**Powered two-finger partial hand prosthesis, right hand**

**Who and why**
- A hand clinic's workshop is fitting one wearer, who has lost the ring and little fingers but keeps the thumb, index and middle finger. Bottles, handles and bags slip out of the open side of the hand.
- One hand this year. After a trial fit, a corrected one must follow within a week.

**What it must do**
- Move two artificial fingers, each on its own command, without help from the other hand.
- Go from flat to fist in 0.5 s, unloaded.
- Wrap round objects of different shapes without being adjusted.
- Lift 0.3 kg at each fingertip and hold it for some minutes; carry the same load sideways.
- Survive a 25 N push on the tip of each open finger, as from a door, also on both at once.
- Let the wearer cut the power at once.

**Size and mass**
- At most 350 g on the hand, without the power bank.
- At most 45 mm above the skin at the middle of the back of the hand.
- Each finger at most 22 mm wide over everything; at most 260 mm from wrist edge to fingertip.

**Fits to**
- The wearer's hand, supplied as a scan: about 95 mm across the knuckles.
- A USB power bank, 5 V and 3 A, in a pocket a metre past the wrist.

**Wear and surroundings**
- Worn for half a day indoors, dry, at 10 to 35 °C. The hand must not stew, and what touches the skin must come out for cleaning.
- Thumb, index and middle finger keep their movement.
- The clinic can reset and repair the fingers with hand tools.

**Cost**
- At most $250 in materials and bought parts, with no tooling.

---

**What the loads ask**

1. *Stops take the push; motors take the payload.* I make the ring finger 92.5 mm from base hinge to tip and the little one 81 mm. On the ring finger 0.3 kg asks 2.94 N × 92.5 mm = 0.27 N m at the base hinge. The 25 N push asks 2.31 N m the other way. A motor for that would be over eight times as strong, so an open finger rests on solid heels.

**Where two motors fit**

2. *On the back of the hand, lying flat.* A slim metal-geared hobby servo measures 30 x 10 x 35.5 mm.
   - In a finger it must stand edgewise to keep within 22 mm of width, and the link becomes over 30 mm deep, against about 19 mm without it.
   - Between palm and fingers two of them, flat on each other, add 20 mm and their walls to a 230.5 mm reach. That uses up nearly all of the 260 mm and puts 52 g at the far end of the hand.
   - Standing on the back of the hand, with pulley and cover, it rises about 55 mm. Lying flat, it keeps the cover's top about 35 mm above the skin.

   Both outputs face the little-finger edge. The wrist-side servo sits 12 mm further out, so its lines pass the other's pulley.

**One servo for two hinges**

3. *Lines, not links.* A rigid linkage fixes the curl, so the finger touches an object at one point. One line over both hinges lets the outer link go on when the first is stopped. Each servo winds a closing line and pays out an opening line.

4. *Line arms follow the fingertip's levers.* The closing line passes 5.1 mm from the base pin and 2.9 mm from the middle pin. On the ring finger the tip's levers are 92.5 and 49.5 mm, nearly the same ratio, so a press on the tip doesn't fold one hinge back while the other closes.

5. *An eccentric drum.* Over 90° at each hinge the closing line's arms take (5.1 + 2.9) × π/2 = 12.6 mm, and about 1 mm more because the line lifts off its round guides near the fist. The drum winds it at about 6.7 mm, so 116° of the servo's 120° gives 13.6 mm. The opening line runs at about 4.6 mm, because its threaded stop pays out the base hinge alone. A soft spring in the outer link opens the middle hinge and keeps both lines taut.

6. *Torque.* The ring payload pulls 0.27 N m / 5.1 mm = 53 N on the line, or 0.36 N m at the drum. Spring and friction bring lifting to an estimated 0.50 N m. With its usual gear the servo stalls at 0.57 N m, but I would trust it to turn only up to 0.46, too little for the ring finger's lift. A larger servo costs height and mass, so I buy the same motor with a lower gear, which stalls at 0.70 N m: I trust 0.70 × 0.46 / 0.57 = 0.56, which leaves 0.06 for my guesses and the drag of the brake asked for below. The lift must be tested. The price is speed: a fist takes 0.31 × 0.70 / 0.57 = 0.38 s before friction. At stall the closing line pulls about 104 N and the opening line, wound at a smaller radius, up to 160 N; they are rated at 890 and 700 N.

**Printing so that the push runs along the layers**

7. *PLA filament printing throughout.* One hand from a scan, with a refit in a week, rules out moulds. Nylon powder parts are tougher, but a bought-in body of this size eats into $250.

8. *Body and proximal links lie on their sides.* I take PLA at 45 MPa along its layers and 25 across. The ring finger's lug is 5 mm thick and 12.9 mm deep at its root: 25 N × 99.5 mm on 139 mm³ gives 18 MPa, or about 20 where the line grooves weaken it. Printed upright, that leaves a reserve of 1.2; on its side, 2.2. A 1.2 mm radius rounds the root on the stretched palm side. The stress that still gathers there lowers both reserves and has to be worked out.

9. *Heels.* The base heel bears 2.31 N m / 6.7 mm = 345 N on about 12 mm², or 29 MPa. The middle heel is estimated at 32. It draws the middle piece against its pin with 1.24 N m / 4.3 mm = 290 N, across the layers. Cheeks 4.5 mm deep round the pin, with 8.6 mm of wall in all, would come near the strength at the hole's edge. So they are 6 mm deep and grow out into the shell, which makes 13 mm of wall: 290 N on about 100 mm² is 2.9 MPa, or an estimated 13 at the hole's edge. That is a reserve of 1.9.

10. *Plain hinges.* Steel pins of 3 mm sit tight in the fork and turn in 3.1 mm holes in the tongue. Side play is 0.5 mm at the base hinges, where a supported face prints rough on both parts, and 0.3 mm at the middle hinges.

**A socket that breathes**

11. *One body.* Socket, finger post and the boxes for servos and controller print as one piece, which saves joints in the load path. The wall is 3 mm, with vents of 2 to 7 mm. Under the boxes and the post they are only blind pockets. The cuff is far narrower than the palm and keeps the socket on. Behind the post's free edge, which the push stretches, the wall swells inward, and the edge runs into the rim with an 8 mm radius.

**Command and power**

12. *The neighbouring fingers give the command.* Muscle electrodes and amplifiers would take much of the budget. Two bend sensors on a thin glove need only a resistor each. The middle finger drives the ring finger, and the index finger the little one. The price is that the artificial fingers copy their neighbours.

13. *Supply.* Two stalled servos at an estimated 1.2 A each and the controller's 0.05 A make 2.45 A, within 3 A. Each servo has a resettable fuse. The power bank stays in the pocket, off the hand's mass.

**Making**
- Body: PLA, on its little-finger edge with supports; tongues filed smooth, pin holes drilled.
- Proximal links: PLA, on their sides; fork and tongue drilled.
- Middle pieces: PLA, upright, for their bores and nut pocket; pin hole drilled.
- Tip caps and covers: PLA, printed. The covers snap on.
- Pulleys: PLA, solid and flat, so the lines press along the layers; bore drilled.
- Wiring board: two-layer FR4; its fuses, resistors and sounder are not drawn.
- Bought: servos, aluminium horns, pins, springs, screws, nuts, crimp stops, lines, PTFE and heat-shrink tube, controller module, connectors, cable tie, sensors, glove and the band for its cuff, power lead.

**Lines and wires**
- Each line runs from the box to its finger in a 2 x 1 mm PTFE liner with 12 mm bends. Both are tied to the metal horn, so no knot pulls on PLA.
- Leads end in keyed plugs. A releasable tie takes the pull of the outside wires.

**Assembly and service**
1. Push the liners into the body.
2. Fit horns and pulleys to the servos, feed in the lines and tape the servos down.
3. Solder the controller to its board, tape it in, plug in and tie the wires.
4. Thread and pin each proximal link, fit its line stop, then pin on the middle piece.
5. Fit the line spring and anchor screw. A nut sets the base hinge by 17° each way; the anchor screw sets the curl by 3 mm of line each way.
6. Glue on the tip caps with contact glue, so they twist off for resetting.
7. Sew the band to the glove's cuff, draw in the glove, sew on the sensors, and press on the controller cover, then the servo cover.

**Check against the brief**

The drums' brake, the power switch and the thicker supply lead asked for here are not yet in the model that follows. All three hold up its release.
- Refit in a week: to be tested; the body prints in an estimated half day.
- Separate commands: to be tested; the firmware is still to be written.
- Flat to fist in 0.5 s: 116° / 305°/s = 0.38 s at no-load speed; to be tested with friction.
- Wrapping: to be tested on objects.
- 0.3 kg lifted and held: missed. The lift is to be tested: the ring finger needs an estimated 0.50 N m of the 0.56 that I trust. The hold falls short: steady torque of 0.23 N m holds only about 0.19 kg, so a sounder is to warn of a hot servo. Each drum needs a brake that locks against the load, not the servo, and slips when the other hand pulls the finger open; its room, drag and price have to be worked out.
- 0.3 kg sideways: to be tested on the whole finger; the lug bears 2.94 N × 99.5 mm on 54 mm³ = 5 MPa.
- 25 N push: to be tested, on each finger and on both at once. The edge of the middle piece's pin hole is estimated at 13 MPa, against 25 across its layers, and the post's foot at 23 MPa.
- Power cut: missed. There is no switch on the hand, so the wearer has to reach the pocket and pull the USB plug. The grip then has no brake and lets go, which the brake above cures. A 3 A switch must go on the back of the hand, in the other hand's reach; its seat and the red supply wire's way through it have to be worked out.
- 350 g: estimated at 240 g; to be weighed.
- Height: met, about 35 mm of 45. Width: met, 20 mm of 22, over the pins. Length: met, 230.5 mm of 260.
- Fit to the hand: to be tested, above all the swelling beside the stump.
- Power bank: to be tested, at an estimated 2.45 A of its 3 A; the 1.3 m lead reaches a metre past the wrist. At that current its 0.35 mm² cores drop about 0.32 V, which leaves 4.68 V, less the drop in fuses and shunts, for servos made for 4.8 to 6 V. A thicker lead, plugs to take it, and that further drop have to be worked out.
- Half a day's wear, indoors at 10 to 35 °C: to be tested, above all for sweat under the boxes, where the vents are blind, and for the servos' heat on their PLA seats. Nothing is sealed against water, and PLA softens in a hot car.
- Cleaning: met. The glove unplugs, with both covers off and the tie released, and comes out. Its own cuff ends up to 12 mm short of the wrist rim, where the bare socket would touch the skin and could only be wiped, so a washable band 12 mm wide is sewn to it and covers that strip.
- Natural fingers' movement: to be tested; the glove covers their tips and dulls touch.
- Hand-tool service: to be tested. The two screw settings, taped servos and twist-off caps serve it, but a new line has to be threaded, knotted and crimped.
- $250: not costed; all parts, with the brake, the switch and the thicker lead, must be priced before release. PLA, hobby servos and bend sensors serve it.
- Known weakness: the ring fingertip presses with only about 4.3 N at stall (104 N × 0.75 × 5.1 / 92.5). A firm thumb pushes it back to its stops. Whether bottles, handles and bags now stay in the hand is to be tested.

design.py (build123d, millimetres) builds the pieces and their assembly, and ends with product, the parts list, where each made piece names the folder of its shop programs. Part 1 of 2:

FILE: design.py
"""Two-finger partial hand prosthesis, right hand. z runs from the wrist to the fingertips, +x toward the thumb, and the palm faces -y."""

import functools
import itertools
import math
from typing import NamedTuple

from build123d import *


ON_BASE = (Align.CENTER, Align.CENTER, Align.MIN)

# ---- Socket: the outline of the hand at each height, from the back round the little-finger edge and the palm to the thumb
SOCKET_WALL = 3
SOCKET_ROWS = {
    -2: [(14, 27), (-6, 26), (-21, 20), (-26, 7), (-23, -8), (-15, -16), (0, -21), (17, -24), (32, -23), (42, -11), (44, 7), (34, 22)],
    12: [(13, 25), (-6, 24), (-22, 18), (-28, 5), (-26, -10), (-16, -20), (0, -26), (17, -31), (34, -31), (44, -14), (44, 6), (33, 20)],
    26: [(12, 21), (-8, 21), (-23, 15), (-32, 2), (-30, -12), (-18, -22), (0, -28), (18, -36), (37, -38), (47, -18), (43, 2), (31, 15)],
    41: [(11, 19), (-10, 19), (-27, 14), (-36, 2), (-34, -11), (-21, -21), (-1, -27), (18, -36), (38, -38), (50, -19), (44, 1), (31, 14)],
    56: [(11, 20), (-12, 19), (-31, 14), (-40, 4), (-38, -9), (-25, -17), (-2, -22), (19, -31), (40, -33), (54, -17), (47, 2), (33, 15)],
    71: [(12, 21), (-13, 20), (-33, 15), (-43, 6), (-41, -7), (-26, -12), (-2, -16), (20, -23), (43, -26), (57, -12), (50, 5), (35, 17)],
    86: [(13, 22), (-13, 21), (-34, 17), (-44, 7), (-42, -5), (-27, -9), (-2, -10), (21, -15), (45, -19), (59, -6), (50, 9), (35, 18)],
    101: [(13, 22), (-13, 21), (-33, 17), (-43, 8), (-42, -4), (-27, -8), (-2, -7), (21, -11), (44, -15), (55, -3), (49, 11), (34, 19)],
    116: [(13, 22), (-13, 21), (-33, 17), (-43, 8), (-42, -4), (-27, -9), (-2, -7), (21, -10), (44, -14), (55, -2), (49, 11), (34, 19)],
    131: [(13, 22), (-13, 21), (-33, 17), (-43, 8), (-42, -4), (-27, -10), (-2, -8), (21, -10), (44, -14), (55, -2), (49, 11), (34, 19)],
}
SOCKET_ROWS |= dict.fromkeys((146, 161), SOCKET_ROWS[131])  # the post runs straight up to its cap
RIM_ROUND, RIM_BEVEL = 1.1, 0.8
TOP_RIM = [(-55, 93), (65, 117)]  # x, z, in front of the palm
TOP_RIM_Y, TOP_RIM_FALL = -25, 0.09  # where that line lies, and its fall toward the back
THUMB_PALM_EDGE = [(23, -4), (28, 12), (31, 22), (26, 34), (21, 45), (20, 55), (24, 66), (33, 76), (47, 84), (64, 87)]  # x, z
THUMB_BACK_EDGE = [(1, -5), (-5.5, 7), (-4.5, 19), (-1, 32), (0, 49), (-1.5, 66), (-4, 90)]  # y, z
WRIST_RISE = (-40, 9)  # y, z: the wrist rim lifts toward the palm
STRAP_SLOT = (12, 2.4)  # for a tape of the wearer's own; the cuff, far narrower than the palm, is what keeps the socket on
STRAP_SLOTS = [(301, 14, 65), (7, 11, 90)]  # bearing, height, slant

# Vents: bearing about the socket's middle (from +x), height, diameter
SOCKET_MIDDLE = (5, -3)
VENT_BEVEL = 0.4
PALM_VENTS = [
    (337, 96, 2), (332, 95, 4), (334, 91, 3.5), (322, 90, 5), (256, 87, 5), (215, 85, 4), (330, 85, 3.5), (196, 84, 2.5), (203, 83, 4.5),
    (194, 80, 3), (313, 81, 7), (241, 80, 5.5), (282, 80, 6.5), (217, 79, 2.5), (321, 78, 3.5), (200, 78, 4), (193, 75, 3), (210, 75, 3.5),
    (229, 74, 4), (198, 72, 3.5), (294, 73, 6), (309, 73, 2.5), (261, 72, 7), (190, 70, 3), (206, 70, 4), (218, 69, 3.5), (197, 67, 2.5),
    (237, 67, 4), (204, 65, 3.5), (280, 65, 5), (192, 64, 3), (227, 63, 2.5), (258, 63, 4.5), (214, 62, 5.5), (200, 61, 2.5), (191, 58, 3.5),
    (287, 60, 2.5), (239, 59, 3.5), (208, 57, 3), (273, 58, 4.5), (198, 56, 3), (226, 56, 3.5), (255, 55, 4), (217, 53, 4), (240, 51, 3.5),
    (280, 51, 2.5), (191, 50, 5), (210, 50, 3), (268, 50, 3.5), (201, 48, 3.5), (228, 48, 4), (253, 47, 3.5), (217, 44, 4.5), (240, 43, 4),
    (265, 43, 3), (208, 41, 4), (197, 41, 4), (227, 39, 4.5), (252, 39, 3.5), (277, 39, 3.5), (188, 38, 4), (215, 34, 5), (265, 35, 3.5),
    (202, 34, 4), (239, 34, 4), (278, 31, 5), (189, 30, 4.5), (226, 29, 4), (251, 29, 4), (198, 25, 4), (208, 26, 3.5), (265, 25, 4.5),
    (217, 24, 2.5), (237, 24, 4.5), (188, 21, 4), (279, 22, 4.5), (224, 20, 3.5), (250, 20, 4.5), (198, 17, 3.5), (211, 18, 3.5), (267, 17, 3),
    (233, 14, 3), (189, 79, 2), (293, 65, 2), (276, 46, 2), (204, 53, 2), (187, 75, 2), (325, 85, 5), (303, 86, 3),
]
EDGE_VENTS = [(180, z, 3.5) for z in range(26, 80, 8)] + [(171, z, 3) for z in range(46, 80, 8)]
WRIST_VENTS = [(bearing, 16, 4) for bearing in range(44, 160, 16)] + [(55, 10, 2), (67, 10, 2), (112, 11, 2), (126, 11, 2), (175, 12, 2.5), (190, 13, 2)]
BACK_VENTS = [(bearing + 8 * (row % 2), z, 5) for row, z in enumerate(range(90, 25, -10)) for bearing in range(42, 150, 17)]  # closed behind by the deck
BACK_VENTS = [place for place in BACK_VENTS if place[0] < 125 or place[1] < 80] + [(124, 89, 3.5), (144, 85, 3.5), (135, 80, 4)]  # smaller under the post, between the liners

# ---- Post
POST_PLAN = [(-55, -1.5), (-24, -1.5), (-4, 15), (-4, 35), (-55, 35)]
POST_TOP, POST_CAP = 129.5, 4.9  # the height of the post's top, and the cap's thickness
POST_LOBES = [((-6.5, 20), (-17, 22.6), (-28, 17), (-17, 19)), ((-25.5, 18), (-39, 15.8), (-42.7, 1), (-38, 12.4))]  # one under each finger: end, crest, end, middle of the wall
LOBE_TOP = POST_TOP - 0.4
RIB_D, RIB_LEAD = {"close": 5.8, "open": 5.6}, 6  # ribs inside the post, over the liners; they start within the deck
FLANK_PLAN = [(-42.4, -1.4), (-43, 4), (-41.6, 8)]  # the post's side wall swells inward behind its free edge: where that starts, its back and its end, all within the wall
FLANK_CRESTS = {81: (-42.2, 0), 90: (-37.5, 0), POST_TOP - POST_CAP / 2: (-34.5, 1.5)}  # the swelling's crest at each height
POST_FOOT_R, POST_FOOT_Z = 8, 92  # the free edge runs out into the rim; the lowest point of that round

# ---- Deck and boxes on the back of the hand
DECK_Y, DECK_ROUND = 27, 3
DECK_PLANS = [[(-37.5, DECK_Y), (-28, 0), (38, 2), (47, DECK_Y)], [(-40, DECK_Y), (-41, 8), (48.5, 7), (47, DECK_Y)]]  # at its lower and upper end
BOX_WALL, BOX_FOOT = 2, 1  # the walls reach down into the deck, past its rounded edges
SERVO_BOX = ((-35, 23), (DECK_Y, 48), (21, 94))  # x, y, z
CONTROL_BOX = ((SERVO_BOX[0][1] - BOX_WALL, 44.5), (DECK_Y, 43.5), (30.5, 84.5))
BOX_Z = sum(SERVO_BOX[2]) / 2
WINDOW_Y, WINDOW_TOP = 33, 79  # the leads' way through the dividing wall
SHELF_X, SHELF_Y = (-26, 12), 41
SEAT_PLAY, THRUST_W = 0.5, 8  # under the upper servo; the block that takes the lower one's pull
BED_INSET, LEAD_ROOM = 1, 4  # a servo's bed stops short of its output face and of its upper end
BOARD_SEAT = (10, 42)  # its width, and its length from the top wall; the solder joints hang free
WELL_Y = DECK_Y - 3.5  # the board lies in a well, so that the supply's and the sensors' plugs pass over the controller's USB socket
WIRE_SLOT, WIRE_SLOT_R = ((25.5, 41.5), (28, 40)), 1.5  # x, y, in the top of the controller box; a micro-USB plug (11 x 8) passes beside the wires
TIE_AT = Vector(23.5, 39.2, 53.6)  # the cable tie that takes the pull of the outside wires
LUG_L, LUG_BAR, LUG_EYE = 11.6, 2, (3.2, 3.6)  # its lug on the dividing wall
TOP_SLOT_X, TOP_SLOT_Y, TOP_SLOT_W = (-30.5, -20), (29, 33.5), 1.6
SIDE_VENT, SIDE_VENT_SLANT, SIDE_VENT_PITCH = (13, 1.6), 15, 10.5
SERVO_BOX_VENT_Z = (26.5, 88.5)

# ---- Covers
COVER_T = 3
LIP_T, LIP_H, LIP_PLAY = 1.5, 3, 0.25
BARB, BARB_L, BARB_DROP = 0.7, 6, 1.5  # reach into the wall, length, crest under the wall's top
BARB_PLAY, HOOK_LEDGE, BARB_SHIFT = 0.1, 0.45, 1.5  # the controller cover's barb lies between two vents
PRY_NICK = (8, 1)  # for a screwdriver, under the servo cover's wrist edge
COVER_VENT = (13, 1.8)
SERVO_COVER_GRID, SERVO_COVER_SLANT = (14.3, 18), 31
CONTROL_COVER_ROWS, CONTROL_COVER_SLANT = (19, 7.5, -7.5, -19), 47


# ---- Fingers
class Finger(NamedTuple):
    x: float  # of the base hinge
    y: float
    yaw: float  # the fingers fan out as they curl, the ring finger toward the thumb
    side: int  # its free side along x, from which its pins are driven
    proximal: float  # pin to pin
    neck: float  # top of the barrel to the middle pin
    scoop: float  # how far the barrel's top falls toward the palm
    hollow: bool  # the barrel is open at its top
    middle: float  # pin to seam
    seam: float  # diameter
    spigot: float  # of the tip cap; it ends above the spring stop's travel, so the cap fits at any angle
    tip: float
    base_angle: float  # flexion as drawn
    middle_angle: float


class Hinge(NamedTuple):
    r: float  # of the tongue
    roof: float  # of the fork, above the pin
    heel: tuple  # y: the flat that the roof stops on
    back: tuple  # y of the tongue's back at its foot, and z from and to which it leans out to the heel
    close: float  # arms of the two lines, which run on drums in the tongue's middle plane
    open: float
    eye: tuple  # y, z: where the closing line comes out of the tongue's foot
    lean: float  # its slope there, toward the palm
    mouth: float  # y: where it enters the fork's roof


class Spring(NamedTuple):
    d: float  # outside
    wire: float
    coils: int  # active
    free: float
    fitted: float


RING = Finger(x=-18.5, y=12, yaw=4, side=1, proximal=43, neck=8, scoop=4.5, hollow=True, middle=31, seam=16.5, spigot=5, tip=18.5, base_angle=3, middle_angle=39)
LITTLE = Finger(x=-39, y=5.5, yaw=-3, side=-1, proximal=39, neck=9, scoop=2.5, hollow=False, middle=27, seam=16.5, spigot=3.4, tip=15, base_angle=3, middle_angle=45)
FINGERS = {"ring": RING, "little": LITTLE}
BASE = Hinge(r=5.5, roof=5.8, heel=(5, 8.6), back=(7.4, -7, -3), close=5.1, open=5.1, eye=(-2.3, -6.5), lean=28, mouth=-3)
MIDDLE = Hinge(r=5, roof=5.6, heel=(2.6, 6.2), back=(5, -3, 0), close=2.9, open=4.5, eye=(-1.5, -4.7), lean=0, mouth=-0.5)
FLEXION = 90  # from the heel's stop; the links meet a few degrees beyond it
PAYLOAD = 0.3
PUSH = 25
BASE_PIN_Z = POST_TOP + 8.5
FINGER_W, SHELL, SHELL_ROUND = 18.6, 1.8, 0.6
BARREL_START, BARREL_WALL, BARREL_FLOOR, WEB_WALL = 7, 2.2, 4, 1.25
BARREL_ROWS = [(0, 18.2, 17.4, 0.7), (0.4, FINGER_W, 19, 0), (1, 17.8, 18.6, 0.2)]  # share of its length, width, depth, shift to the back
CREST_R, CREST_H = 0.9, 0.3  # down the palm side of the barrel and the middle piece
NICK_R, NICK_H = 1.4, 1.2  # in the barrel's upper edge
ARCH_R, ARCH_H = 5, 1.8  # in the barrel's lower edge, behind the fork
TONGUE_T, HEEL_R, ROOT_R, ROOT_PLAN = 5, 0.5, 2, (4.7, 6.5)  # the post's tongues flare into its cap, within an ellipse
# The body and the proximal links are printed on their sides: every tongue lies flat, and a push bends it along its layers
PALM_ROOT_R = 1.2  # each tongue's root is rounded on the palm side, which that push stretches
SIDE_PLAY, BASE_SIDE_PLAY = 0.3, 0.5  # at each side of a base hinge, one face is printed on supports
FORK_GAP, BASE_FORK_GAP = TONGUE_T + 2 * SIDE_PLAY, TONGUE_T + 2 * BASE_SIDE_PLAY
BASE_FORK_W, MIDDLE_EAR_R = 12, 4.5
MIDDLE_CHEEK_R, MIDDLE_CHEEK_SUNK = 6, 0.75  # the middle piece's cheeks grow into its shell's wall, and end so far under its outside
CHEEK_BLEND = 2  # from the barrel into the fork's cheeks
SHELL_BACK_CUT = 4  # the middle piece's rim, above its pin at the back
PIN_D, PIN_FREE = 3, 3.1  # steel pins, free in the tongue
MIDDLE_PIN_L = 20  # its ends stand just proud of the shell
KNURL_D, KNURL_FROM, KNURL_TEETH = 3.2, 3, 18  # one end of each is knurled and bites into its cheek
TIP_BORE, GLUE_GAP, SPIGOT_PLAY, BULKHEAD = 13.2, 0.15, 0.4, 3
TIP_ROOM = (10.4, 6, 11.5)  # in the cap, over the anchor screw and its knot: diameter, height and apex

# ---- Lines. The closing line is braided polyethylene (890 N). Its arms at the two pins stand as the fingertip's levers do, so a press
# on the tip doesn't fold the finger. It ends in a stopper knot on the head of a hollow screw, which stands in a lock nut and sets its length.
# The opening line is braided Vectran (700 N), which neither creeps nor grows when damp. A threaded sleeve is crimped on it, whose nut bears
# on the proximal link through a short stiff spring: so it pays out the base hinge, and the middle hinge takes the rest of the closing line's
# travel. The nut sets the base hinge. The stiff spring gives 1.8 mm when the hand opens flat. The line's end pulls on a soft spring, which
# opens the middle hinge and keeps both lines taut. When the proximal link meets an object, the nut lifts off and the outer link wraps on.
# A finger that is held or pressed shut closes that spring up, and the servo's whole pull comes onto the line's end: so it ends in a stopper
# knot behind the spring's stop, whose crimp only sets its place.
LINE_D, OPENER_D, LINE_BORE, LINE_GROOVE = 0.8, 0.7, 1.6, 1.4
LINE_SIDES = (-LINE_D / 2, LINE_BORE - LINE_D / 2)  # the walls of the closing line's way, from its middle
GUIDE_R = 2.5  # every lip that the closing line runs over
STOP_Y, STOP_LEAN, POCKET_PLAY = 6.4, 6, 0.25  # the opening line's stop is sunk in the barrel's top, and leans back past the heel
STOP_THREAD, STOP_TAIL = (2, 0.4, 6), (1, 9)  # diameter, pitch, length; its tail is crimped flat, and a slot keeps it from turning
STOP_NUT_D, STOP_NUT_L, STOP_TRIM = 3, 5, 1.5  # the nut moves the stop so far each way, 17 deg at the base hinge
STOP_GIVE, STOP_SLOT = 2, (2.4, 21)  # its travel into the spring; the slot's width, and its floor under the barrel's top
STOP_SPRING = Spring(d=3.2, wire=0.5, coils=5, free=6.8, fitted=6.5)  # 1.9 N at rest, 14 N with the hand flat
LINE_SPRING = Spring(d=4, wire=0.4, coils=9, free=14.5, fitted=9.3)  # 3.2 N at rest, 5.7 N in a fist
SPRING_STOP_L, SPRING_SEAT = 1.5, MIDDLE.roof + BULKHEAD
END_KNOT_L = 2  # the opening line's stopper knot, drawn down onto the spring's stop and locked with glue
ANCHOR_Y, ANCHOR_DROP = -1.8, 8.4  # the lock nut's seat, under the seam
ANCHOR_L, ANCHOR_HEAD, ANCHOR_BORE, ANCHOR_HOLE = 12, 2, 1, 3.6  # ISO 4017 M3 x 12, vented, and its clearance hole
ANCHOR_TRIM = 3  # it screws so far each way
NUT_FLATS, NUT_H, NUT_COLLAR, NUT_PLAY = 5.5, 2.4, (5.2, 1.6), 0.1  # ISO 10511 M3
LINER_D, LINER_BORE, LINER_PLAY, LINER_BEND = 2, 1, 0.5, 12  # PTFE tube, from the servo box through the deck and the post's wall
LINER_SUNK, LINER_TOP = 0.9, POST_TOP - 1  # its lower end, under the deck's face; its seat in the cap
LINER_TURN = {"close": POST_TOP - 4, "open": POST_TOP - 5.5}  # its last corner
LINER_MOUTH = (2.6, 5.5, 7)  # the funnel that it is pushed in by: width, length, and reach along the tunnel
LINER_CORNERS = {
    ("ring", "close"): [(-20.4, 20, 90), (-21.5, 16, 112)],
    ("ring", "open"): [(-15.9, 20.4, 90), (-14.7, 19.5, 114)],
    ("little", "close"): [(-31, 24, 66), (-35.4, 15.4, 90), (-39.8, 10.2, 113)],
    ("little", "open"): [(-30.8, 17.4, 88), (-33.6, 15.2, 113)],
}

# ---- Drives: slim wing servos. Each carries a round metal horn, to which both lines are tied; the pulley on the horn is only their drum
SERVO_L, SERVO_T, SERVO_H, SERVO_AXIS = 30, 10, 35.5, 8
SPLINE_D, SPLINE_ROOT, SPLINE_TEETH, SPLINE_PLAY = 5.9, 5.4, 25, 0.02  # the 25T servo spline
SPLINE_TOP = 2.6  # above the case
SCREW_D, SCREW_PITCH, SCREW_L, SCREW_HEAD = 3, 0.5, 6, (5.5, 2)  # DIN 7984 M3 x 6
SERVO_TURN, SERVO_TORQUE, SERVO_SPEED = 120, 0.7, 305
SERVO_STEADY, SERVO_LIFT = SERVO_TORQUE / 3, 0.8 * SERVO_TORQUE  # for good, and while it still turns; it is sold by its stall torque alone
SERVO_FIST = 116  # a fist takes 13.6 mm of line; the rest of the turn is trim
SERVO_Y = 38
RING_SERVO = Vector(-14.5, SERVO_Y, 70)  # where the output leaves the case
LITTLE_SERVO = Vector(-26.5, SERVO_Y, 47)
LEAD_EXIT, LEAD_D, LEAD_PITCH = 31, 1.1, 1.15
LEAD_LEVELS, LEAD_FOLD = (43.4, 41.8), (9.5, 58.6)  # y at which the leads cross to their plugs; x, z of the lower servo's fold
PULLEY_D, PULLEY_T = 15, 2.5
PULLEY_GAP = 3.4  # from the case to the pulley
HORN_GAP, HORN_HUB, HORN_T = 0.4, 8, 1  # its disc is the groove's inner flange
HORN_CIRCLE, HORN_HOLE, HORN_HOLES = 10.6, 2, 4  # the lines pass through the hole at x, and the pulley's peg stands in that at y
GROOVE_W, PULLEY_BORE, PEG_D = 1, 5.6, 1.9  # the bore is centred on the horn screw's head
WINDING_R, ECCENTRIC = 5.65, 1.25  # the groove lies off the axis: it winds the closing line at about 6.7 and the opening line at 4.6
KNOT_LEAD = {"ring": 54, "little": 42}  # from the palm side to the pulley's x, with the servo at zero
KEEPER_GAP, KEEPER_END = 0.3, 2.5  # a cradle round the rim keeps a slack line in the groove; it ends under the axis

# ---- Controller: an Arduino Nano Every on a small wiring board, which carries the sockets, fuses, shunts and dividers
PITCH, HEADER_PINS, HEADER_ROWS, PAD_HOLE, BOARD_T = 2.54, 15, 15.24, 1, 1.6  # Arduino Nano footprint
HEADER_PIN, HEADER_TAIL = 0.64, 0.8
NANO_W, NANO_L, NANO_USB = 18, 43.2, (7.5, 5.5, 2.7)
NANO_PARTS = [(0, -12, (7, 7, 1)), (0, -2, (4, 3, 1.8)), (-2, 9, (4, 4, 0.9)), (3, 4, (3, 3, 1.5))]  # processor, reset button, USB bridge, coil
BOARD_W, BOARD_L, BOARD_LIFT = 19, 49.4, 1.5
NANO_SHIFT = 2  # of the controller along the board
BOARD_X = (SERVO_BOX[0][1] + CONTROL_BOX[0][1] - BOX_WALL) / 2
HEADER_HOLES = [(side * HEADER_ROWS / 2, NANO_SHIFT + (k - HEADER_PINS // 2) * PITCH) for side in (-1, 1) for k in range(HEADER_PINS)]
BOARD_WING, BOARD_NECK, BOARD_ROUND = ((12, 22.4), (-34, -0.5)), -10, 0.5  # the sockets' wing in the servo box; the neck's upper edge
WIRE_D, WIRE_STEP, WIRE_PITCH = 1.3, 4, 1.8
WIRE_LIFT = 8  # above their plugs they turn toward the cable tie
WIRE_RISE_Z = (76, 87)  # they lie side by side from the first height, and hang free from the second
TIE_BUNDLE, TIE_W, TIE_T, TIE_HEAD = 5.4, 2.5, 1, (5, 4.7, 3.6)  # cable tie 2.5 x 100


class Connector(NamedTuple):
    ways: int
    pitch: float
    end: float  # from the last pin to the socket's end
    sides: tuple  # from the row of pins
    high: float  # the socket
    mated: float  # with its plug
    pin: float
    hole: float


JST_PH = dict(pitch=2, end=1.95, sides=(-2.8, 1.7), high=6, mated=8, pin=0.5, hole=0.75)  # 2 A
JST_XH = dict(pitch=2.5, end=2.45, sides=(-3.4, 2.35), high=7, mated=9.8, pin=0.64, hole=1)  # 3 A
SERVO_JST, SENSOR_JST, SUPPLY_JST = Connector(3, **JST_PH), Connector(4, **JST_PH), Connector(2, **JST_XH)
JST_WALL, JST_FLOOR, JST_KEY, JST_GRIP = 0.5, 1.7, 2, 0.04  # the plug's contacts spring onto the pins
SOCKETS = {"ring": (SERVO_JST, (17.4, -12.4)), "little": (SERVO_JST, (17.4, -6.4)), "sensors": (SENSOR_JST, (15, -21)), "supply": (SUPPLY_JST, (17.2, -29.5))}

# ---- Glove and sensors
CLOTH, GLOVE_EASE, GLOVE_CUFF = 0.6, 0.4, 12  # a band, sewn to the cuff, covers the socket from there down to the wrist rim
GLOVE_GATHER = {
    86: [(16, 11), (0, 10), (-11, 8), (-17, 5), (-17, 0), (-10, -3), (2, -5), (21, -10), (42, -14), (53, -6), (46, 6), (33, 10)],
    98: [(18, 8), (6, 7.5), (-3, 7), (-8, 5), (-8, 0.5), (-3, -1.5), (5, -2.5), (21, -5), (41, -9), (50, -3), (45, 6), (33, 9)],
}
STALL_SECTION = [(0, 1), (-0.45, 1), (-0.85, 0.75), (-1, 0), (-0.85, -0.75), (-0.45, -1)]  # one half, as shares of its width and thickness
STALL_T, STALL_STEP = 4, 4
SENSOR_L, SENSOR_W, SENSOR_T, SENSOR_TAB, SENSOR_BARS = 73, 6.3, 0.5, 7, 21
SENSOR_SEATS = [((25.5, -25, 99.5), (0.31, -0.47, -0.83), (-0.15, -0.9, 0.42)), ((39.5, -9, 119.5), (-0.2, -0.97, 0.11), (0, 0.1, 1))]  # root, along, facing
# The middle and index stalls: both edges from the sleeve over the rim, then under the sensor (along it, left edge, right edge)
MIDDLE_ROOT = [((-1, 2.5, 92), (26, 1.5, 92)), ((-2, 1.5, 100), (26.5, 1, 104)), ((-3, -2.5, 104.5), (28, -3.5, 111.5)), ((-2, -9, 105), (29, -11, 112)), ((1, -16, 100), (32, -18, 108))]
MIDDLE_FLAT = [(2, -21, 10), (14, -19, 10), (29, -19, 10), (44, -19, 12), (58, -17, 13), (70, -15, 13), (78, -11, 6)]
INDEX_ROOT = [((31, 1, 92), (44, -1, 92)), ((31, 1.5, 102), (45, -0.5, 102)), ((31, 1.5, 111), (47, -1, 111)), ((31, -1.5, 116), (50, -5, 116))]
INDEX_FLAT = [(3, -8, 14), (15, -8, 19), (37, -10, 19), (59, -10, 18), (73, -8, 15), (83, -2, 11)]
THUMB_STALL = [((42, -20, 70), (44, -5, 70)), ((52, -22, 76), (50, -5, 74)), ((61, -23, 79), (55, -6, 74)), ((63, -25, 73), (56, -8, 68)), ((56, -29, 63), (55, -11, 58)), ((50, -31, 49), (53, -13, 46)), ((49, -30, 32), (52, -16, 32))]

# ---- Wires in the open, from the controller box outward; the sensors' have slack for a full fist
SENSOR_LOOPS = [
    [[(28, 34, 104), (23, 22, 117), (17, 5, 120), (18, -9, 117)], [(30.5, 35, 104), (27, 24, 118), (25, 4, 122), (23, -11, 116)]],
    [[(33.5, 35, 101), (35, 26, 111), (39, 14, 117)], [(35, 37, 102), (38, 29, 113), (43, 16, 118)]],
]
SLEEVE_D, SLEEVE_SPAN = 2.6, (0.42, 0.7)  # along the index sensor's red wire
SUPPLY_LOOPS = [
    [(37, 40, 100), (43, 41, 106), (54, 35, 99), (67, 26, 72), (69, 19, 45), (65, 8, 24), (57, 4, 12)],
    [(41, 38, 96), (48, 37, 98), (61, 33, 90), (77, 26, 72), (84, 18, 50), (72, 8, 26), (60, 5, 12)],
]

# ---- The supply lead, 2 x 0.35 mm2, reaches a metre past the wrist: up the sleeve to a power bank in a pocket. It lies in a hank behind the cuff
HANK, HANK_R, HANK_TURNS = ((-32, 48), (33, 55)), 9, 6  # x, y
HANK_START, HANK_PITCH = (50, 16), 1.4
PLUG_SHELL, PLUG_GRIP, PLUG_X = (8.25, 2.4, 6.65), (12, 6.4, 22), 22  # its USB-C plug lies within the hank


def block(x, y, z):
    """A box between limits."""
    with BuildPart() as box:
        with Locations((x[0], y[0], z[0])):
            Box(x[1] - x[0], y[1] - y[0], z[1] - z[0], align=Align.MIN)
    return box.part


def within(limits, by=BOX_WALL):
    return limits[0] + by, limits[1] - by


def inset_rows(rows, inset):
    """The rows' points, moved inward by inset, square to the skin."""
    grid = [[Vector(x, y, z) for x, y in points] for z, points in rows.items()]
    moved = []
    for k, row in enumerate(grid):
        below, above = grid[max(k - 1, 0)], grid[min(k + 1, len(grid) - 1)]
        moved.append([])
        for i, point in enumerate(row):
            along = (row[(i + 1) % len(row)] - point).normalized() + (point - row[i - 1]).normalized()
            normal = along.cross(above[i] - below[i]).normalized()
            level = Vector(normal.X, normal.Y, 0)
            moved[-1].append(point - level * (inset / level.dot(level)))
    return moved


def lofted(rows):
    """A smooth solid through closed rows of points."""
    return Solid.make_loft([Wire([Edge.make_spline(row, periodic=True, parameters=list(range(len(row) + 1)))]) for row in rows])


@functools.cache
def hand_form(inset=0):
    return lofted(inset_rows(SOCKET_ROWS, inset))


@functools.cache
def on_skin(bearing, z):
    """A plane on the socket's outside, facing out."""
    way = Vector(1, 0, 0).rotate(Axis.Z, bearing)
    skin = hand_form().faces().sort_by(SortBy.AREA)[-1]
    point, normal = max(skin.find_intersection_points(Axis((*SOCKET_MIDDLE, z), way)), key=lambda hit: hit[0].dot(way))
    return Plane(point, x_dir=Vector(0, 0, 1).cross(normal), z_dir=normal)


def vent(bearing, z, d, proud=1.5):
    depth = SOCKET_WALL + 1.5
    return Solid.make_cylinder(d / 2, depth + proud, on_skin(bearing, z).offset(-depth))


def skin_edges(shell, low, high):
    """The edges of the socket's inside and outside that lie between two heights."""
    edges = [edge for skin in shell.faces().sort_by(SortBy.AREA)[-2:] for edge in skin.edges()]
    return [edge for edge in edges if low < edge.bounding_box().min.Z and edge.bounding_box().max.Z < high]


def socket_shell():
    """The wall round the hand and the post, with its three openings and rounded rims."""
    with BuildPart() as above_rim:
        with BuildSketch(Plane.XZ.offset(-TOP_RIM_Y)):
            Polygon(*TOP_RIM, (TOP_RIM[1][0], 180), (TOP_RIM[0][0], 180), align=None)
        extrude(amount=60, dir=(0, 1, -TOP_RIM_FALL))
        with BuildSketch(Plane.XY.offset(POST_TOP)):
            Polygon(*POST_PLAN, align=None)
        extrude(amount=-50, mode=Mode.SUBTRACT)
    with BuildPart() as thumb_opening:
        with BuildSketch(Plane.XZ):
            with BuildLine():
                edge = Spline(*THUMB_PALM_EDGE)
                Polyline(edge @ 1, (THUMB_PALM_EDGE[-1][0], THUMB_PALM_EDGE[0][1]), edge @ 0)
            make_face()
        extrude(amount=50, both=True)
        with BuildSketch(Plane.YZ):
            with BuildLine():
                edge = Spline(*THUMB_BACK_EDGE)
                Polyline(edge @ 1, (-45, THUMB_BACK_EDGE[-1][1]), (-45, THUMB_BACK_EDGE[0][1]), edge @ 0)
            make_face()
        extrude(amount=70, mode=Mode.INTERSECT)
    with BuildPart() as shell:
        add(hand_form())
        add(hand_form(SOCKET_WALL) - block((-60, 0), (-20, 40), (POST_TOP - POST_CAP, 180)), mode=Mode.SUBTRACT)
        add([above_rim.part, thumb_opening.part], mode=Mode.SUBTRACT)
        with BuildSketch(Plane.YZ):  # wrist opening
            with BuildLine():
                rim = TangentArc((0, 0), WRIST_RISE, tangent=(-1, 0))
                Polyline(rim @ 1, (WRIST_RISE[0], -8), (40, -8), (40, 0), rim @ 0)
            make_face()
        extrude(amount=70, both=True, mode=Mode.SUBTRACT)
        fillet(skin_edges(shell, -1, THUMB_BACK_EDGE[-1][1]), RIM_ROUND)
        chamfer(skin_edges(shell, TOP_RIM[0][1], TOP_RIM[1][1]), RIM_BEVEL)
        fillet(shell.faces().sort_by(Axis.Z)[-1].edges(), RIM_ROUND)
    return shell.part


def deck():
    """The flat back that the boxes stand on."""
    with BuildPart() as part:
        for z, corners in zip(SERVO_BOX[2], DECK_PLANS):
            with BuildSketch(Plane.XY.offset(z)) as plan:
                Polygon(*corners, align=None)
                fillet(plan.vertices().sort_by(Axis.Y)[-2:], DECK_ROUND)
        loft(ruled=True)
    return part.part


def servo_limits(output, down):
    """x and z of a servo's case. down: its output is at the lower end."""
    low = output.Z - (SERVO_AXIS if down else SERVO_L - SERVO_AXIS)
    return (output.X, output.X + SERVO_H), (low, low + SERVO_L)


def barb(ledge, length=BARB_L, play=0):
    """About the inner top edge of a wall, with y into it; with play, its notch. With a square ledge it is a hook; without, a ramp lets it go."""
    root, back = LIP_PLAY + BARB - ledge - BARB_DROP, -LIP_PLAY - LIP_T / 2
    crest = [(BARB, -BARB_DROP - 0.2), (BARB, -BARB_DROP)] + ([(BARB - ledge, -BARB_DROP)] if ledge else [])
    with BuildPart() as part:
        with BuildSketch(Plane.YZ):
            Polygon((back, -LIP_H), (-LIP_PLAY, -LIP_H), *crest, (-LIP_PLAY, root), (back, root), align=None)
            if play:
                offset(amount=play, kind=Kind.INTERSECTION)
        extrude(amount=length / 2, both=True)
    return part.part


def barb_seats(box):
    """Place and ledge of each barb, in the cover's frame, on walls that are long enough to spring aside.
    The servo cover hooks in at the finger end and clicks at the wrist end; the controller cover hooks into the outer wall."""
    (left, right), (low, high) = within(box[0]), within(box[2])
    if box is SERVO_BOX:
        return [(Rotation(0, 0, turn) * Location((0, (high - low) / 2)), ledge) for turn, ledge in ((0, HOOK_LEDGE), (180, 0))]
    return [(Rotation(0, 0, 90) * Location((BARB_SHIFT, (right - left) / 2)), HOOK_LEDGE)]


def boxes():
    """The servo box and the controller box on their deck, with their seats, slots and vents."""
    (sx, sy, sz), (cx, cy, cz) = SERVO_BOX, CONTROL_BOX
    with BuildPart() as part:
        add(deck())
        add([block(x, (y[0] - BOX_FOOT, y[1]), z) for x, y, z in (SERVO_BOX, CONTROL_BOX)])
        add([block(within(x), y, within(z)) for x, y, z in (SERVO_BOX, CONTROL_BOX)], mode=Mode.SUBTRACT)
        add(block((cx[0], sx[1]), (WINDOW_Y, sy[1]), (cz[0] + BOX_WALL, WINDOW_TOP)), mode=Mode.SUBTRACT)
        # servo seats: a bed behind each case; the lines pull the upper one against the top wall and the lower one against a block
        (ring_x, ring_z), (little_x, little_z) = servo_limits(RING_SERVO, True), servo_limits(LITTLE_SERVO, False)
        bed, shelf_top = (DECK_Y, SERVO_Y - SERVO_T / 2), ring_z[0] - SEAT_PLAY
        little_seat = (little_z[0] + BOX_WALL, little_z[1] - LEAD_ROOM)  # clear of the bottom wall, which springs aside for a barb
        add([block((x[0] + BED_INSET, x[1]), bed, z) for x, z in ((ring_x, (shelf_top, ring_z[1] - LEAD_ROOM)), (little_x, little_seat))])
        add(block(SHELF_X, (DECK_Y, SHELF_Y), (shelf_top - BOX_WALL, shelf_top)))
        add(block((SHELF_X[0], SHELF_X[0] + THRUST_W), (DECK_Y, SHELF_Y), (little_z[1], shelf_top)))
        add(block((little_x[0] - BOX_WALL, little_x[0]), (DECK_Y, bed[1] + BOX_WALL), (little_seat[0], little_seat[0] + THRUST_W)))  # it sets the lower pulley in line with its liners
        for output in (RING_SERVO, LITTLE_SERVO):  # the pulleys' keepers
            r = PULLEY_D / 2 + KEEPER_GAP
            with BuildSketch(Plane.YZ.offset(output.X - PULLEY_GAP + HORN_T)):
                with Locations((DECK_Y, output.Z - KEEPER_END)):
                    Rectangle(SHELF_Y - DECK_Y, r + BOX_WALL - KEEPER_END, align=(Align.MIN, Align.MAX))
                with Locations((output.Y + r, output.Z)):
                    SlotCenterToCenter(2 * r, 2 * r, mode=Mode.SUBTRACT)
            extrude(amount=-PULLEY_T - 2 * HORN_T)
        with BuildSketch(Plane.YZ.offset(cx[0])):  # lug for the cable tie
            with Locations((TIE_AT.Y + LUG_BAR / 2, TIE_AT.Z)):
                Rectangle(TIE_AT.Y + LUG_BAR / 2 - DECK_Y, LUG_L, align=(Align.MAX, Align.CENTER))
                with Locations((-LUG_BAR, 0)):
                    Rectangle(*LUG_EYE, align=(Align.MAX, Align.CENTER), mode=Mode.SUBTRACT)
        extrude(amount=BOX_WALL)
        neck = ((cx[0], sx[1]), (cz[0] + BOX_WALL, TIE_AT.Z - LUG_L / 2))  # the board's well, with its neck through the dividing wall and its wing
        wing = ((BOARD_X - BOARD_WING[0][1] - SEAT_PLAY, cx[0]), (sz[0] + BOX_WALL, BOX_Z))
        add([block(x, (WELL_Y, WINDOW_Y), z) for x, z in ((within(cx), within(cz)), neck, wing)], mode=Mode.SUBTRACT)
        with Locations((BOARD_X, WELL_Y, cz[1] - BOX_WALL)):
            Box(BOARD_SEAT[0], BOARD_LIFT, BOARD_SEAT[1], align=(Align.CENTER, Align.MIN, Align.MAX))
        rows = sorted(y for _, (_, y) in SOCKETS.values())  # ribs between the sockets' pins take the push of the plugs
        with Locations(*[at(BOARD_PLACE, sum(BOARD_WING[0]) / 2, sum(pair) / 2, -BOARD_LIFT / 2) for pair in itertools.pairwise(rows)]):
            Box(BOARD_SEAT[0] - BOX_WALL, BOARD_LIFT, BOX_WALL)
        with BuildSketch(Plane.XY.offset(sz[1])):  # slots over the pulleys
            with Locations(*[(sum(TOP_SLOT_X) / 2, y) for y in TOP_SLOT_Y]):
                SlotOverall(TOP_SLOT_X[1] - TOP_SLOT_X[0], TOP_SLOT_W)
        extrude(amount=-BOX_WALL, mode=Mode.SUBTRACT)
        with BuildSketch(Plane.XY.offset(cz[1])):
            with Locations([tuple(sum(span) / 2 for span in WIRE_SLOT)]):
                RectangleRounded(*(high - low for low, high in WIRE_SLOT), WIRE_SLOT_R)
        extrude(amount=-BOX_WALL, mode=Mode.SUBTRACT)
        low, high = SERVO_BOX_VENT_Z
        walls = [(sx[0], sy, [low], -1), (sx[0], sy, [high], 1), (cx[0], sy, [high], 1), (cx[1] - BOX_WALL, cy, [BOX_Z + (k - 1.5) * SIDE_VENT_PITCH for k in range(4)], 1)]
        for x, y, heights, way in walls:
            with BuildSketch(Plane.YZ.offset(x)):
                with Locations(*[(sum(y) / 2, z) for z in heights]):
                    SlotOverall(*SIDE_VENT, rotation=way * SIDE_VENT_SLANT)
            extrude(amount=BOX_WALL, mode=Mode.SUBTRACT)
        for box in (SERVO_BOX, CONTROL_BOX):  # notches for the covers' barbs
            add([cover_place(box) * place * barb(ledge, BARB_L + 4 * LIP_PLAY, BARB_PLAY) for place, ledge in barb_seats(box)], mode=Mode.SUBTRACT)
        add(hand_form(SOCKET_WALL / 2), mode=Mode.SUBTRACT)
    return part.part


def tongue(hinge, foot):
    """The male half of a hinge, about its pin. The flat of its heel lies against the fork's roof when the joint is straight."""
    r, (toe, heel), (back, low, high) = hinge.r, hinge.heel, hinge.back
    with BuildPart() as part:
        with BuildSketch(Plane.YZ) as side:
            with BuildLine():
                nose = RadiusArc((-r, 0), (0, r), r)
                Polyline(nose @ 1, (toe - 2 * (hinge.roof - r), r), (toe, hinge.roof), (heel, hinge.roof), (heel, high), (back, low), (back, -foot), (-r, -foot), nose @ 0)
            make_face()
            fillet(side.vertices().group_by(Axis.Y)[-1].sort_by(Axis.X)[-1], HEEL_R)
        extrude(amount=TONGUE_T / 2, both=True)
        chamfer([e for e in part.edges() if abs(e.center().X) > 1 and e.center().Z > -foot + 0.1], 0.3)
        Cylinder(PIN_FREE / 2, TONGUE_T, rotation=(0, 90, 0), mode=Mode.SUBTRACT)
    return part.part


def tongue_root():
    """The flare at the foot of a post's tongue; the cap's top is z = 0."""
    with BuildPart() as part:
        with BuildSketch(Plane.XZ.offset(BASE.r - HEEL_R)):
            with Locations((0, ROOT_R)):
                Rectangle(TONGUE_T + 2 * ROOT_R, ROOT_R + RIM_ROUND, align=(Align.CENTER, Align.MAX))
                with GridLocations(TONGUE_T + 2 * ROOT_R, 0, 2, 1):
                    Circle(ROOT_R, mode=Mode.SUBTRACT)
        extrude(amount=2 * HEEL_R - BASE.r - BASE.back[0])
        with BuildSketch():
            Ellipse(*ROOT_PLAN)
        extrude(amount=ROOT_R, both=True, mode=Mode.INTERSECT)
    return part.part


def palm_root(hinge, fall=0):
    """The round between a tongue's palm side and the face that it stands on, which meets it at z = 0 and falls away by an angle."""
    with BuildPart() as part:
        with BuildSketch(Plane.YZ):
            centre = Vector(-hinge.r - PALM_ROOT_R, PALM_ROOT_R * math.tan(math.radians(45 - fall / 2)))
            toe = centre + Vector(0, -PALM_ROOT_R).rotate(Axis.Z, fall)
            with BuildLine():
                arc = RadiusArc((-hinge.r, centre.Y), toe, PALM_ROOT_R)
                Polyline(arc @ 1, (toe.X, -ROOT_R), (PALM_ROOT_R - hinge.r, -ROOT_R), (PALM_ROOT_R - hinge.r, centre.Y), arc @ 0)
            make_face()
        extrude(amount=TONGUE_T / 2, both=True)
    return part.part


def from_eye(hinge, back, up=0):
    """y and z of a point, measured across and along the closing line where it comes out of a tongue's foot."""
    point = Vector(hinge.eye) + Vector(back, up).rotate(Axis.Z, hinge.lean)
    return point.X, point.Y


def lips(hinge):
    """y and z of the centres of the closing line's two lips: in the tongue's foot and in the fork's roof."""
    return from_eye(hinge, LINE_SIDES[0] - GUIDE_R), (hinge.mouth + LINE_SIDES[0] - GUIDE_R, hinge.roof + GUIDE_R)


def tongue_ways(hinge, foot, room, lead=0.1):
    """What the lines take out of a tongue's middle plane: each runs round its drum, the closing line after a lead-in and a lip,
    the opening line with room behind it."""
    (y, z), (front, back), far, root = lips(hinge)[0], LINE_SIDES, 2 * hinge.r, hinge.open - LINE_D / 2
    with BuildPart() as ways:
        with BuildSketch(Plane.YZ):
            Polygon(from_eye(hinge, front), from_eye(hinge, front, -lead), from_eye(hinge, back, -lead), from_eye(hinge, back, hinge.close),
                    (0, 0), (0, far), (-far, far), (-far, z + GUIDE_R), (y, z + GUIDE_R), (y, z), align=None)
            Circle(hinge.close - LINE_D / 2, mode=Mode.SUBTRACT)
            with Locations((y, z)):
                Circle(GUIDE_R, mode=Mode.SUBTRACT)
        extrude(amount=LINE_GROOVE / 2, both=True)
        with BuildSketch(Plane.YZ):
            Polygon((root, 0), (root, -foot), (root + room, -foot), (root + room, far), (0, far), (0, 0), align=None)
            Circle(root, mode=Mode.SUBTRACT)
        extrude(amount=LINE_GROOVE / 2, both=True)
    return ways.part


def roof_mouth(hinge):
    """The closing line's way into a fork's roof, over a rounded lip."""
    with BuildPart() as mouth:
        with BuildSketch(Plane.YZ):
            with Locations(lips(hinge)[1]):
                Rectangle(GUIDE_R + LINE_BORE, GUIDE_R + 1, align=(Align.MIN, Align.MAX))
                Circle(GUIDE_R, mode=Mode.SUBTRACT)
        extrude(amount=LINE_GROOVE / 2, both=True)
    return mouth.part


def line_way(start, end):
    """The closing line's straight way up through a link; start and end lie on the line's middle."""
    with BuildPart() as way:
        for point in (start, end):
            with BuildSketch(Plane(Vector(point) + Vector(0, LINE_SIDES[0]))):
                Rectangle(LINE_GROOVE, LINE_BORE, align=(Align.CENTER, Align.MIN))
        loft(ruled=True)
    return way.part


def knuckle(finger):
    """The middle of a finger's base pin; x lies along the pin."""
    return Location((finger.x, finger.y, BASE_PIN_Z), (0, 0, finger.yaw))


def at(place, *point):
    return (place * Location(point)).position


def tube(path, d, bore=0):
    """A rod or hose along a path."""
    with BuildPart() as part:
        with BuildSketch(Plane(path @ 0, z_dir=path % 0)):
            Circle(d / 2)
            if bore:
                Circle(bore / 2, mode=Mode.SUBTRACT)
        sweep(path=path)
    return part.part


def liner_path(corners):
    with BuildLine(mode=Mode.PRIVATE) as path:
        FilletPolyline(*corners, radius=LINER_BEND)
    return path.wire()

def liner_corners(name, line):
    """A liner's way from the servo box to the foot of its tongue. It starts in line with the pulley's groove."""
    place, corners = knuckle(FINGERS[name]), [Vector(corner) for corner in LINER_CORNERS[name, line]]
    if line == "close":
        corners += [at(place, 0, *from_eye(BASE, 0, (z - BASE_PIN_Z - BASE.eye[1]) / math.cos(math.radians(BASE.lean)))) for z in (LINER_TURN[line], LINER_TOP)]
    else:
        corners += [at(place, 0, BASE.open, z - BASE_PIN_Z) for z in (LINER_TURN[line], LINER_TOP)]
    run = in_groove(name, leaves(name, line))[0] - corners[0]
    return [corners[0] + run * ((DECK_Y - LINER_SUNK - corners[0].Y) / run.Y), *corners]


def liner_tunnel(name, line):
    """Wide enough for the layers' steps; a cone at its end centres the liner on the line's way."""
    *corners, end = liner_corners(name, line)
    run = (end - corners[-1]).normalized()
    with BuildPart() as tunnel:
        add(tube(liner_path([*corners, end - run * LINER_PLAY]), LINER_D + 2 * LINER_PLAY))
        with Locations(Plane(end - run * LINER_PLAY, z_dir=run)):
            Cone(LINER_D / 2 + 0.8 * LINER_PLAY, LINER_D / 2 - 0.8 * LINER_PLAY, 2 * LINER_PLAY, align=ON_BASE)
    return tunnel.part


def liner_mouth(name, line):
    """A funnel leads the liner over a step into its tunnel. Its end then drops behind the step, and the line leaves by a slit."""
    start, corner = liner_corners(name, line)[:2]
    run, (wide, long, reach) = (corner - start).normalized(), LINER_MOUTH
    side, dip = Plane(start, x_dir=(run.X, 0, run.Z), z_dir=run.cross(Vector(0, 1, 0))), math.degrees(math.asin(run.Y))
    throat = Vector(reach, LINE_GROOVE / 2).rotate(Axis.Z, dip)
    with BuildPart() as mouth:
        with BuildSketch(side):
            Polygon((0, 0), (throat.X, throat.Y), (long, 0), (long, wide), (0, wide), align=None)
        extrude(amount=wide / 2, both=True)
        with BuildSketch(side):
            with Locations(Rotation(0, 0, dip) * Location((LINER_D, -LINE_GROOVE / 2))):
                Rectangle(reach + LINER_D, LINER_D, align=(Align.MAX, Align.MIN))
        extrude(amount=LINE_GROOVE / 2, both=True)
    return mouth.part


def post_lobe(start, crest, end, within_wall):
    """A swelling up the post's back."""
    with BuildPart() as lobe:
        with BuildSketch(Plane.XY.offset(LOBE_TOP)):
            with BuildLine():
                ThreePointArc(start, crest, end)
                ThreePointArc(end, within_wall, start)
            make_face()
        extrude(amount=LOBE_TOP - SERVO_BOX[2][1] + BOX_WALL, dir=(0, 0, -1))
        for rim in (0, -1):
            fillet(lobe.edges().group_by(Axis.Z)[rim].sort_by(SortBy.LENGTH)[-1], RIM_ROUND)
    return lobe.part


def post_rib(name, line):
    """It covers a liner's tunnel on its way up the post's wall and into the cap."""
    *corners, end = liner_corners(name, line)
    low, knee, *rest = corners[-4:]
    foot = knee + (low - knee).normalized() * RIB_LEAD
    return tube(liner_path([foot, knee, *rest, end - (end - corners[-1]).normalized() * 2 * LINER_PLAY]), RIB_D[line])


def post_flank():
    """It backs the post's free edge, which a push on the fingers pulls along the layers, and fades into the socket's wall."""
    start, _, end = FLANK_PLAN
    with BuildPart() as flank:
        for z, crest in FLANK_CRESTS.items():
            with BuildSketch(Plane.XY.offset(z)):
                with BuildLine():
                    Spline(start, crest, end)
                    Polyline(*FLANK_PLAN)
                make_face()
        loft(ruled=True)
    return flank.part


def post_foot():
    """The wall in the corner between the post's free edge and the rim."""
    (left, edge), (right, _), *_ = POST_PLAN
    with BuildPart() as foot:
        with BuildSketch(Plane.YZ.offset(left)):
            with Locations((edge - POST_FOOT_R, POST_FOOT_Z + POST_FOOT_R)):
                Rectangle(POST_FOOT_R, POST_FOOT_R + RIM_BEVEL, align=(Align.MIN, Align.MAX))
                Circle(POST_FOOT_R, mode=Mode.SUBTRACT)
        extrude(amount=right - left)
        add(hand_form(), mode=Mode.INTERSECT)
        add(hand_form(SOCKET_WALL), mode=Mode.SUBTRACT)
    return foot.part


def post_tongue():
    """About its pin, with its root sunk in the post's cap."""
    foot = BASE_PIN_Z - POST_TOP
    with BuildPart() as part:
        add(tongue(BASE, foot + ROOT_R))
        with Locations((0, 0, -foot)):
            add([tongue_root(), palm_root(BASE)])
    return part.part


def strap_slot(bearing, z, slant):
    with BuildPart() as slot:
        with BuildSketch(on_skin(bearing, z)):
            SlotOverall(*STRAP_SLOT, rotation=slant)
        extrude(amount=2 * SOCKET_WALL, both=True)
    return slot.part


def make_body():
    lug, ways = post_tongue(), tongue_ways(BASE, BASE_PIN_Z - LINER_TOP, LINE_GROOVE, lead=POST_CAP)
    with BuildPart() as body:
        add([socket_shell(), post_foot()])
        add([boxes(), post_flank(), *[post_lobe(*lobe) for lobe in POST_LOBES]])
        add([post_rib(*line) for line in LINER_CORNERS])
        with Locations(*[knuckle(finger) for finger in FINGERS.values()]):
            add(lug)
            add(ways, mode=Mode.SUBTRACT)
        add([liner_tunnel(*line) for line in LINER_CORNERS], mode=Mode.SUBTRACT)
        add([vent(*place) for place in PALM_VENTS + EDGE_VENTS + WRIST_VENTS] + [strap_slot(*place) for place in STRAP_SLOTS], mode=Mode.SUBTRACT)
        outside = max(body.faces().sort_by(SortBy.AREA)[-2:], key=lambda skin: skin.bounding_box().size.X)
        chamfer([edge for mouth in outside.inner_wires() if mouth.length < 40 for edge in mouth.edges()], VENT_BEVEL)
        add([vent(*place, proud=-0.5) for place in BACK_VENTS] + [liner_mouth(*line) for line in LINER_CORNERS], mode=Mode.SUBTRACT)
    return body.part


def cover(box, vents):
    """A cover about the middle of its inner face: x across, y toward the fingers, z outward."""
    x, _, z = box
    width, length = x[1] - x[0], z[1] - z[0]
    lip_w, lip_l = (size - 2 * (BOX_WALL + LIP_PLAY) for size in (width, length))
    with BuildPart() as part:
        Box(width, length, COVER_T, align=ON_BASE)
        chamfer(part.faces().sort_by(Axis.Z)[-1].edges(), 0.5)
        with BuildSketch():
            RectangleRounded(lip_w, lip_l, 1)
            Rectangle(lip_w - 2 * LIP_T, lip_l - 2 * LIP_T, mode=Mode.SUBTRACT)
        extrude(amount=-LIP_H)
        chamfer(part.faces().sort_by(Axis.Z)[0].outer_wire().edges(), 0.3)
        add([place * barb(ledge) for place, ledge in barb_seats(box)])
        with BuildSketch():
            for u, v, slant in vents:
                with Locations((u, v)):
                    SlotOverall(*COVER_VENT, rotation=90 - slant)
        extrude(amount=COVER_T, mode=Mode.SUBTRACT)
    return part.part


def window_span():
    """Along a cover: what fits into the gap in the dividing wall."""
    return within((CONTROL_BOX[2][0] + BOX_WALL - BOX_Z, WINDOW_TOP - BOX_Z), LIP_PLAY)


def make_servo_cover():
    x, y, z = SERVO_BOX
    across, along = SERVO_COVER_GRID
    places = [(i, j) for i in range(4) for j in range(4) if i in (0, 3) or j in (0, 3)]
    edge, end = (x[0] - x[1]) / 2, (z[0] - z[1]) / 2
    with BuildPart() as part:
        add(cover(SERVO_BOX, [((i - 1.5) * across, (1.5 - j) * along, SERVO_COVER_SLANT * (-1) ** j) for i, j in places]))
        # a skirt shuts the gap in the dividing wall and holds the controller cover's inner edge down
        add(block((edge, edge + BOX_WALL + LIP_PLAY), window_span(), (CONTROL_BOX[1][1] + COVER_T + BARB_PLAY - y[1], 0)))
        with Locations((-edge, LITTLE_SERVO.Z - BOX_Z, 0)):  # the lip leaves room for the lower pulley
            Box(2 * BOX_WALL, PULLEY_D, LIP_H, align=(Align.MAX, Align.CENTER, Align.MAX), mode=Mode.SUBTRACT)
        with Locations((0, end, 0)):
            Box(PRY_NICK[0], BOX_WALL, PRY_NICK[1], align=(Align.CENTER, Align.MIN, Align.MIN), mode=Mode.SUBTRACT)
    return part.part


def make_controller_cover():
    x, _, z = CONTROL_BOX
    edge, end = (x[1] - x[0]) / 2, (z[1] - z[0]) / 2
    wall, (low, high) = edge - BOX_WALL - LIP_PLAY, window_span()
    with BuildPart() as part:
        add(cover(CONTROL_BOX, [(-BOX_WALL / 2, v, CONTROL_COVER_SLANT * (-1) ** j) for j, v in enumerate(CONTROL_COVER_ROWS)]))
        # its inner edge reaches into the gap in the dividing wall, and has no lip there
        add([block((wall, edge), span, (0, COVER_T)) for span in ((-end, low), (high, end))], mode=Mode.SUBTRACT)
        add(block((0, edge), within((-end, end), BOX_WALL + LIP_PLAY + LIP_T), (-LIP_H, 0)), mode=Mode.SUBTRACT)
    return part.part


def stop_seat(finger):
    """The mouth of the line stop's pocket, in the proximal link's frame."""
    return Location((0, STOP_Y, finger.proximal - finger.neck), (-STOP_LEAN, 0, 0))


def base_fork():
    """Two cheeks that blend into the barrel; the roof between them runs back over the heel."""
    side, (_, width, depth, shift) = BASE_FORK_W / 2, BARREL_ROWS[0]
    with BuildPart() as fork:
        with BuildSketch(Plane.XZ):
            with Locations((0, BARREL_START - CHEEK_BLEND)):
                Rectangle(2 * (side + CHEEK_BLEND), CHEEK_BLEND + 1, align=(Align.CENTER, Align.MIN))
                with GridLocations(2 * (side + CHEEK_BLEND), 0, 2, 1):
                    Circle(CHEEK_BLEND, mode=Mode.SUBTRACT)
        extrude(amount=BASE.r - 1.5, both=True)
        with BuildSketch():
            with Locations((0, shift)):
                Ellipse(width / 2 - 1, depth / 2 - 1)
        extrude(amount=FINGER_W, mode=Mode.INTERSECT)
        with BuildPart() as cheeks:
            with BuildSketch(Plane.YZ):
                Circle(BASE.r)
                Rectangle(2 * BASE.r, BARREL_START + 1, align=(Align.CENTER, Align.MIN))
            extrude(amount=side, both=True)
            fillet([e for e in cheeks.edges() if abs(e.center().X) > 1 and e.center().Z < BARREL_START], 1)
        with Locations((0, 0, BASE.roof)):
            Box(BASE_FORK_GAP, FINGER_W, FINGER_W, align=(Align.CENTER, Align.CENTER, Align.MAX), mode=Mode.SUBTRACT)
            Box(BASE_FORK_GAP, BASE.heel[1] - SIDE_PLAY, BARREL_FLOOR, align=(Align.CENTER, Align.MIN, Align.MIN))
    return fork.part


def proximal_link(finger):
    """About its base pin: a fork, a barrel whose web carries the lines and the opening line's stop, and a tongue."""
    top, fork = finger.proximal - finger.neck, base_fork()
    slope = (finger.scoop + 1) / (FINGER_W / 2 + 1)  # of the barrel's top, toward the palm
    with BuildPart() as link:
        for share, width, depth, shift in BARREL_ROWS:
            with BuildSketch(Plane.XY.offset(BARREL_START + share * (top - BARREL_START))):
                with Locations((0, shift)):
                    Ellipse(width / 2, depth / 2)
        loft()
        fillet(link.edges().group_by(Axis.Z)[-1] + link.edges().group_by(Axis.Z)[0], 0.8)
        crest = [Vector(0, shift - depth / 2 + CREST_R - CREST_H, BARREL_START + 1 + share * (top - BARREL_START - 2)) for share, _, depth, shift in BARREL_ROWS]
        add(tube(Edge.make_three_point_arc(*crest), 2 * CREST_R))
        with Locations(Plane((0, BASE.r, BARREL_START + ARCH_H - ARCH_R), z_dir=(0, 1, 0))):
            Cylinder(ARCH_R, FINGER_W, align=ON_BASE, mode=Mode.SUBTRACT)
        with BuildSketch(Plane.YZ):  # room for the middle piece to fold
            Polygon((0, top + 1), (-FINGER_W / 2 - 1, top + 1), (-FINGER_W / 2 - 1, top - finger.scoop), align=None)
        extrude(amount=FINGER_W, both=True, mode=Mode.SUBTRACT)
        nicks = [Plane((0, STOP_Y, top + NICK_R - NICK_H), z_dir=(0, 1, 0))]
        if finger.hollow:
            with BuildSketch(Plane.XY.offset(BARREL_START + BARREL_FLOOR)) as pockets:
                _, width, depth, _ = BARREL_ROWS[-1]
                Ellipse(width / 2 - BARREL_WALL, depth / 2 - BARREL_WALL)
                Rectangle(2 * (STOP_SPRING.d / 2 + POCKET_PLAY + WEB_WALL), depth, mode=Mode.SUBTRACT)
                fillet([corner for corner in pockets.vertices() if abs(corner.Y) > 1], SHELL_ROUND)
            extrude(amount=top, mode=Mode.SUBTRACT)
            nicks.append(Plane((0, -STOP_Y, top - finger.scoop + NICK_R - NICK_H / 2), z_dir=(0, -1, 0)))
        with Locations(*nicks):
            Cylinder(NICK_R, FINGER_W, align=ON_BASE, mode=Mode.SUBTRACT)
        add(fork)
        with Locations((0, 0, top + 1 - slope * MIDDLE.r)):
            add(palm_root(MIDDLE, math.degrees(math.atan(slope))))
        with Locations((0, 0, finger.proximal)):
            add(tongue(MIDDLE, finger.neck + finger.scoop))
            add(tongue_ways(MIDDLE, finger.neck, MIDDLE.r), mode=Mode.SUBTRACT)
        add([roof_mouth(BASE), line_way((0, BASE.mouth, BASE.roof + GUIDE_R), (0, MIDDLE.eye[0], finger.proximal + MIDDLE.eye[1] - 0.1))], mode=Mode.SUBTRACT)
        add(tube(Edge.make_line((0, BASE.open, BASE.roof - 1), at(stop_seat(finger), 0, SIDE_PLAY, 1 - STOP_SLOT[1])), LINE_BORE), mode=Mode.SUBTRACT)
        with Locations(stop_seat(finger)):
            Cylinder(STOP_SPRING.d / 2 + POCKET_PLAY, 2 * (STOP_NUT_L + STOP_SPRING.fitted), mode=Mode.SUBTRACT)
            Box(LINE_GROOVE, *STOP_SLOT, align=(Align.CENTER, Align.CENTER, Align.MAX), mode=Mode.SUBTRACT)
        Cylinder(PIN_D / 2, FINGER_W, rotation=(0, 90, 0), mode=Mode.SUBTRACT)
    return link.part
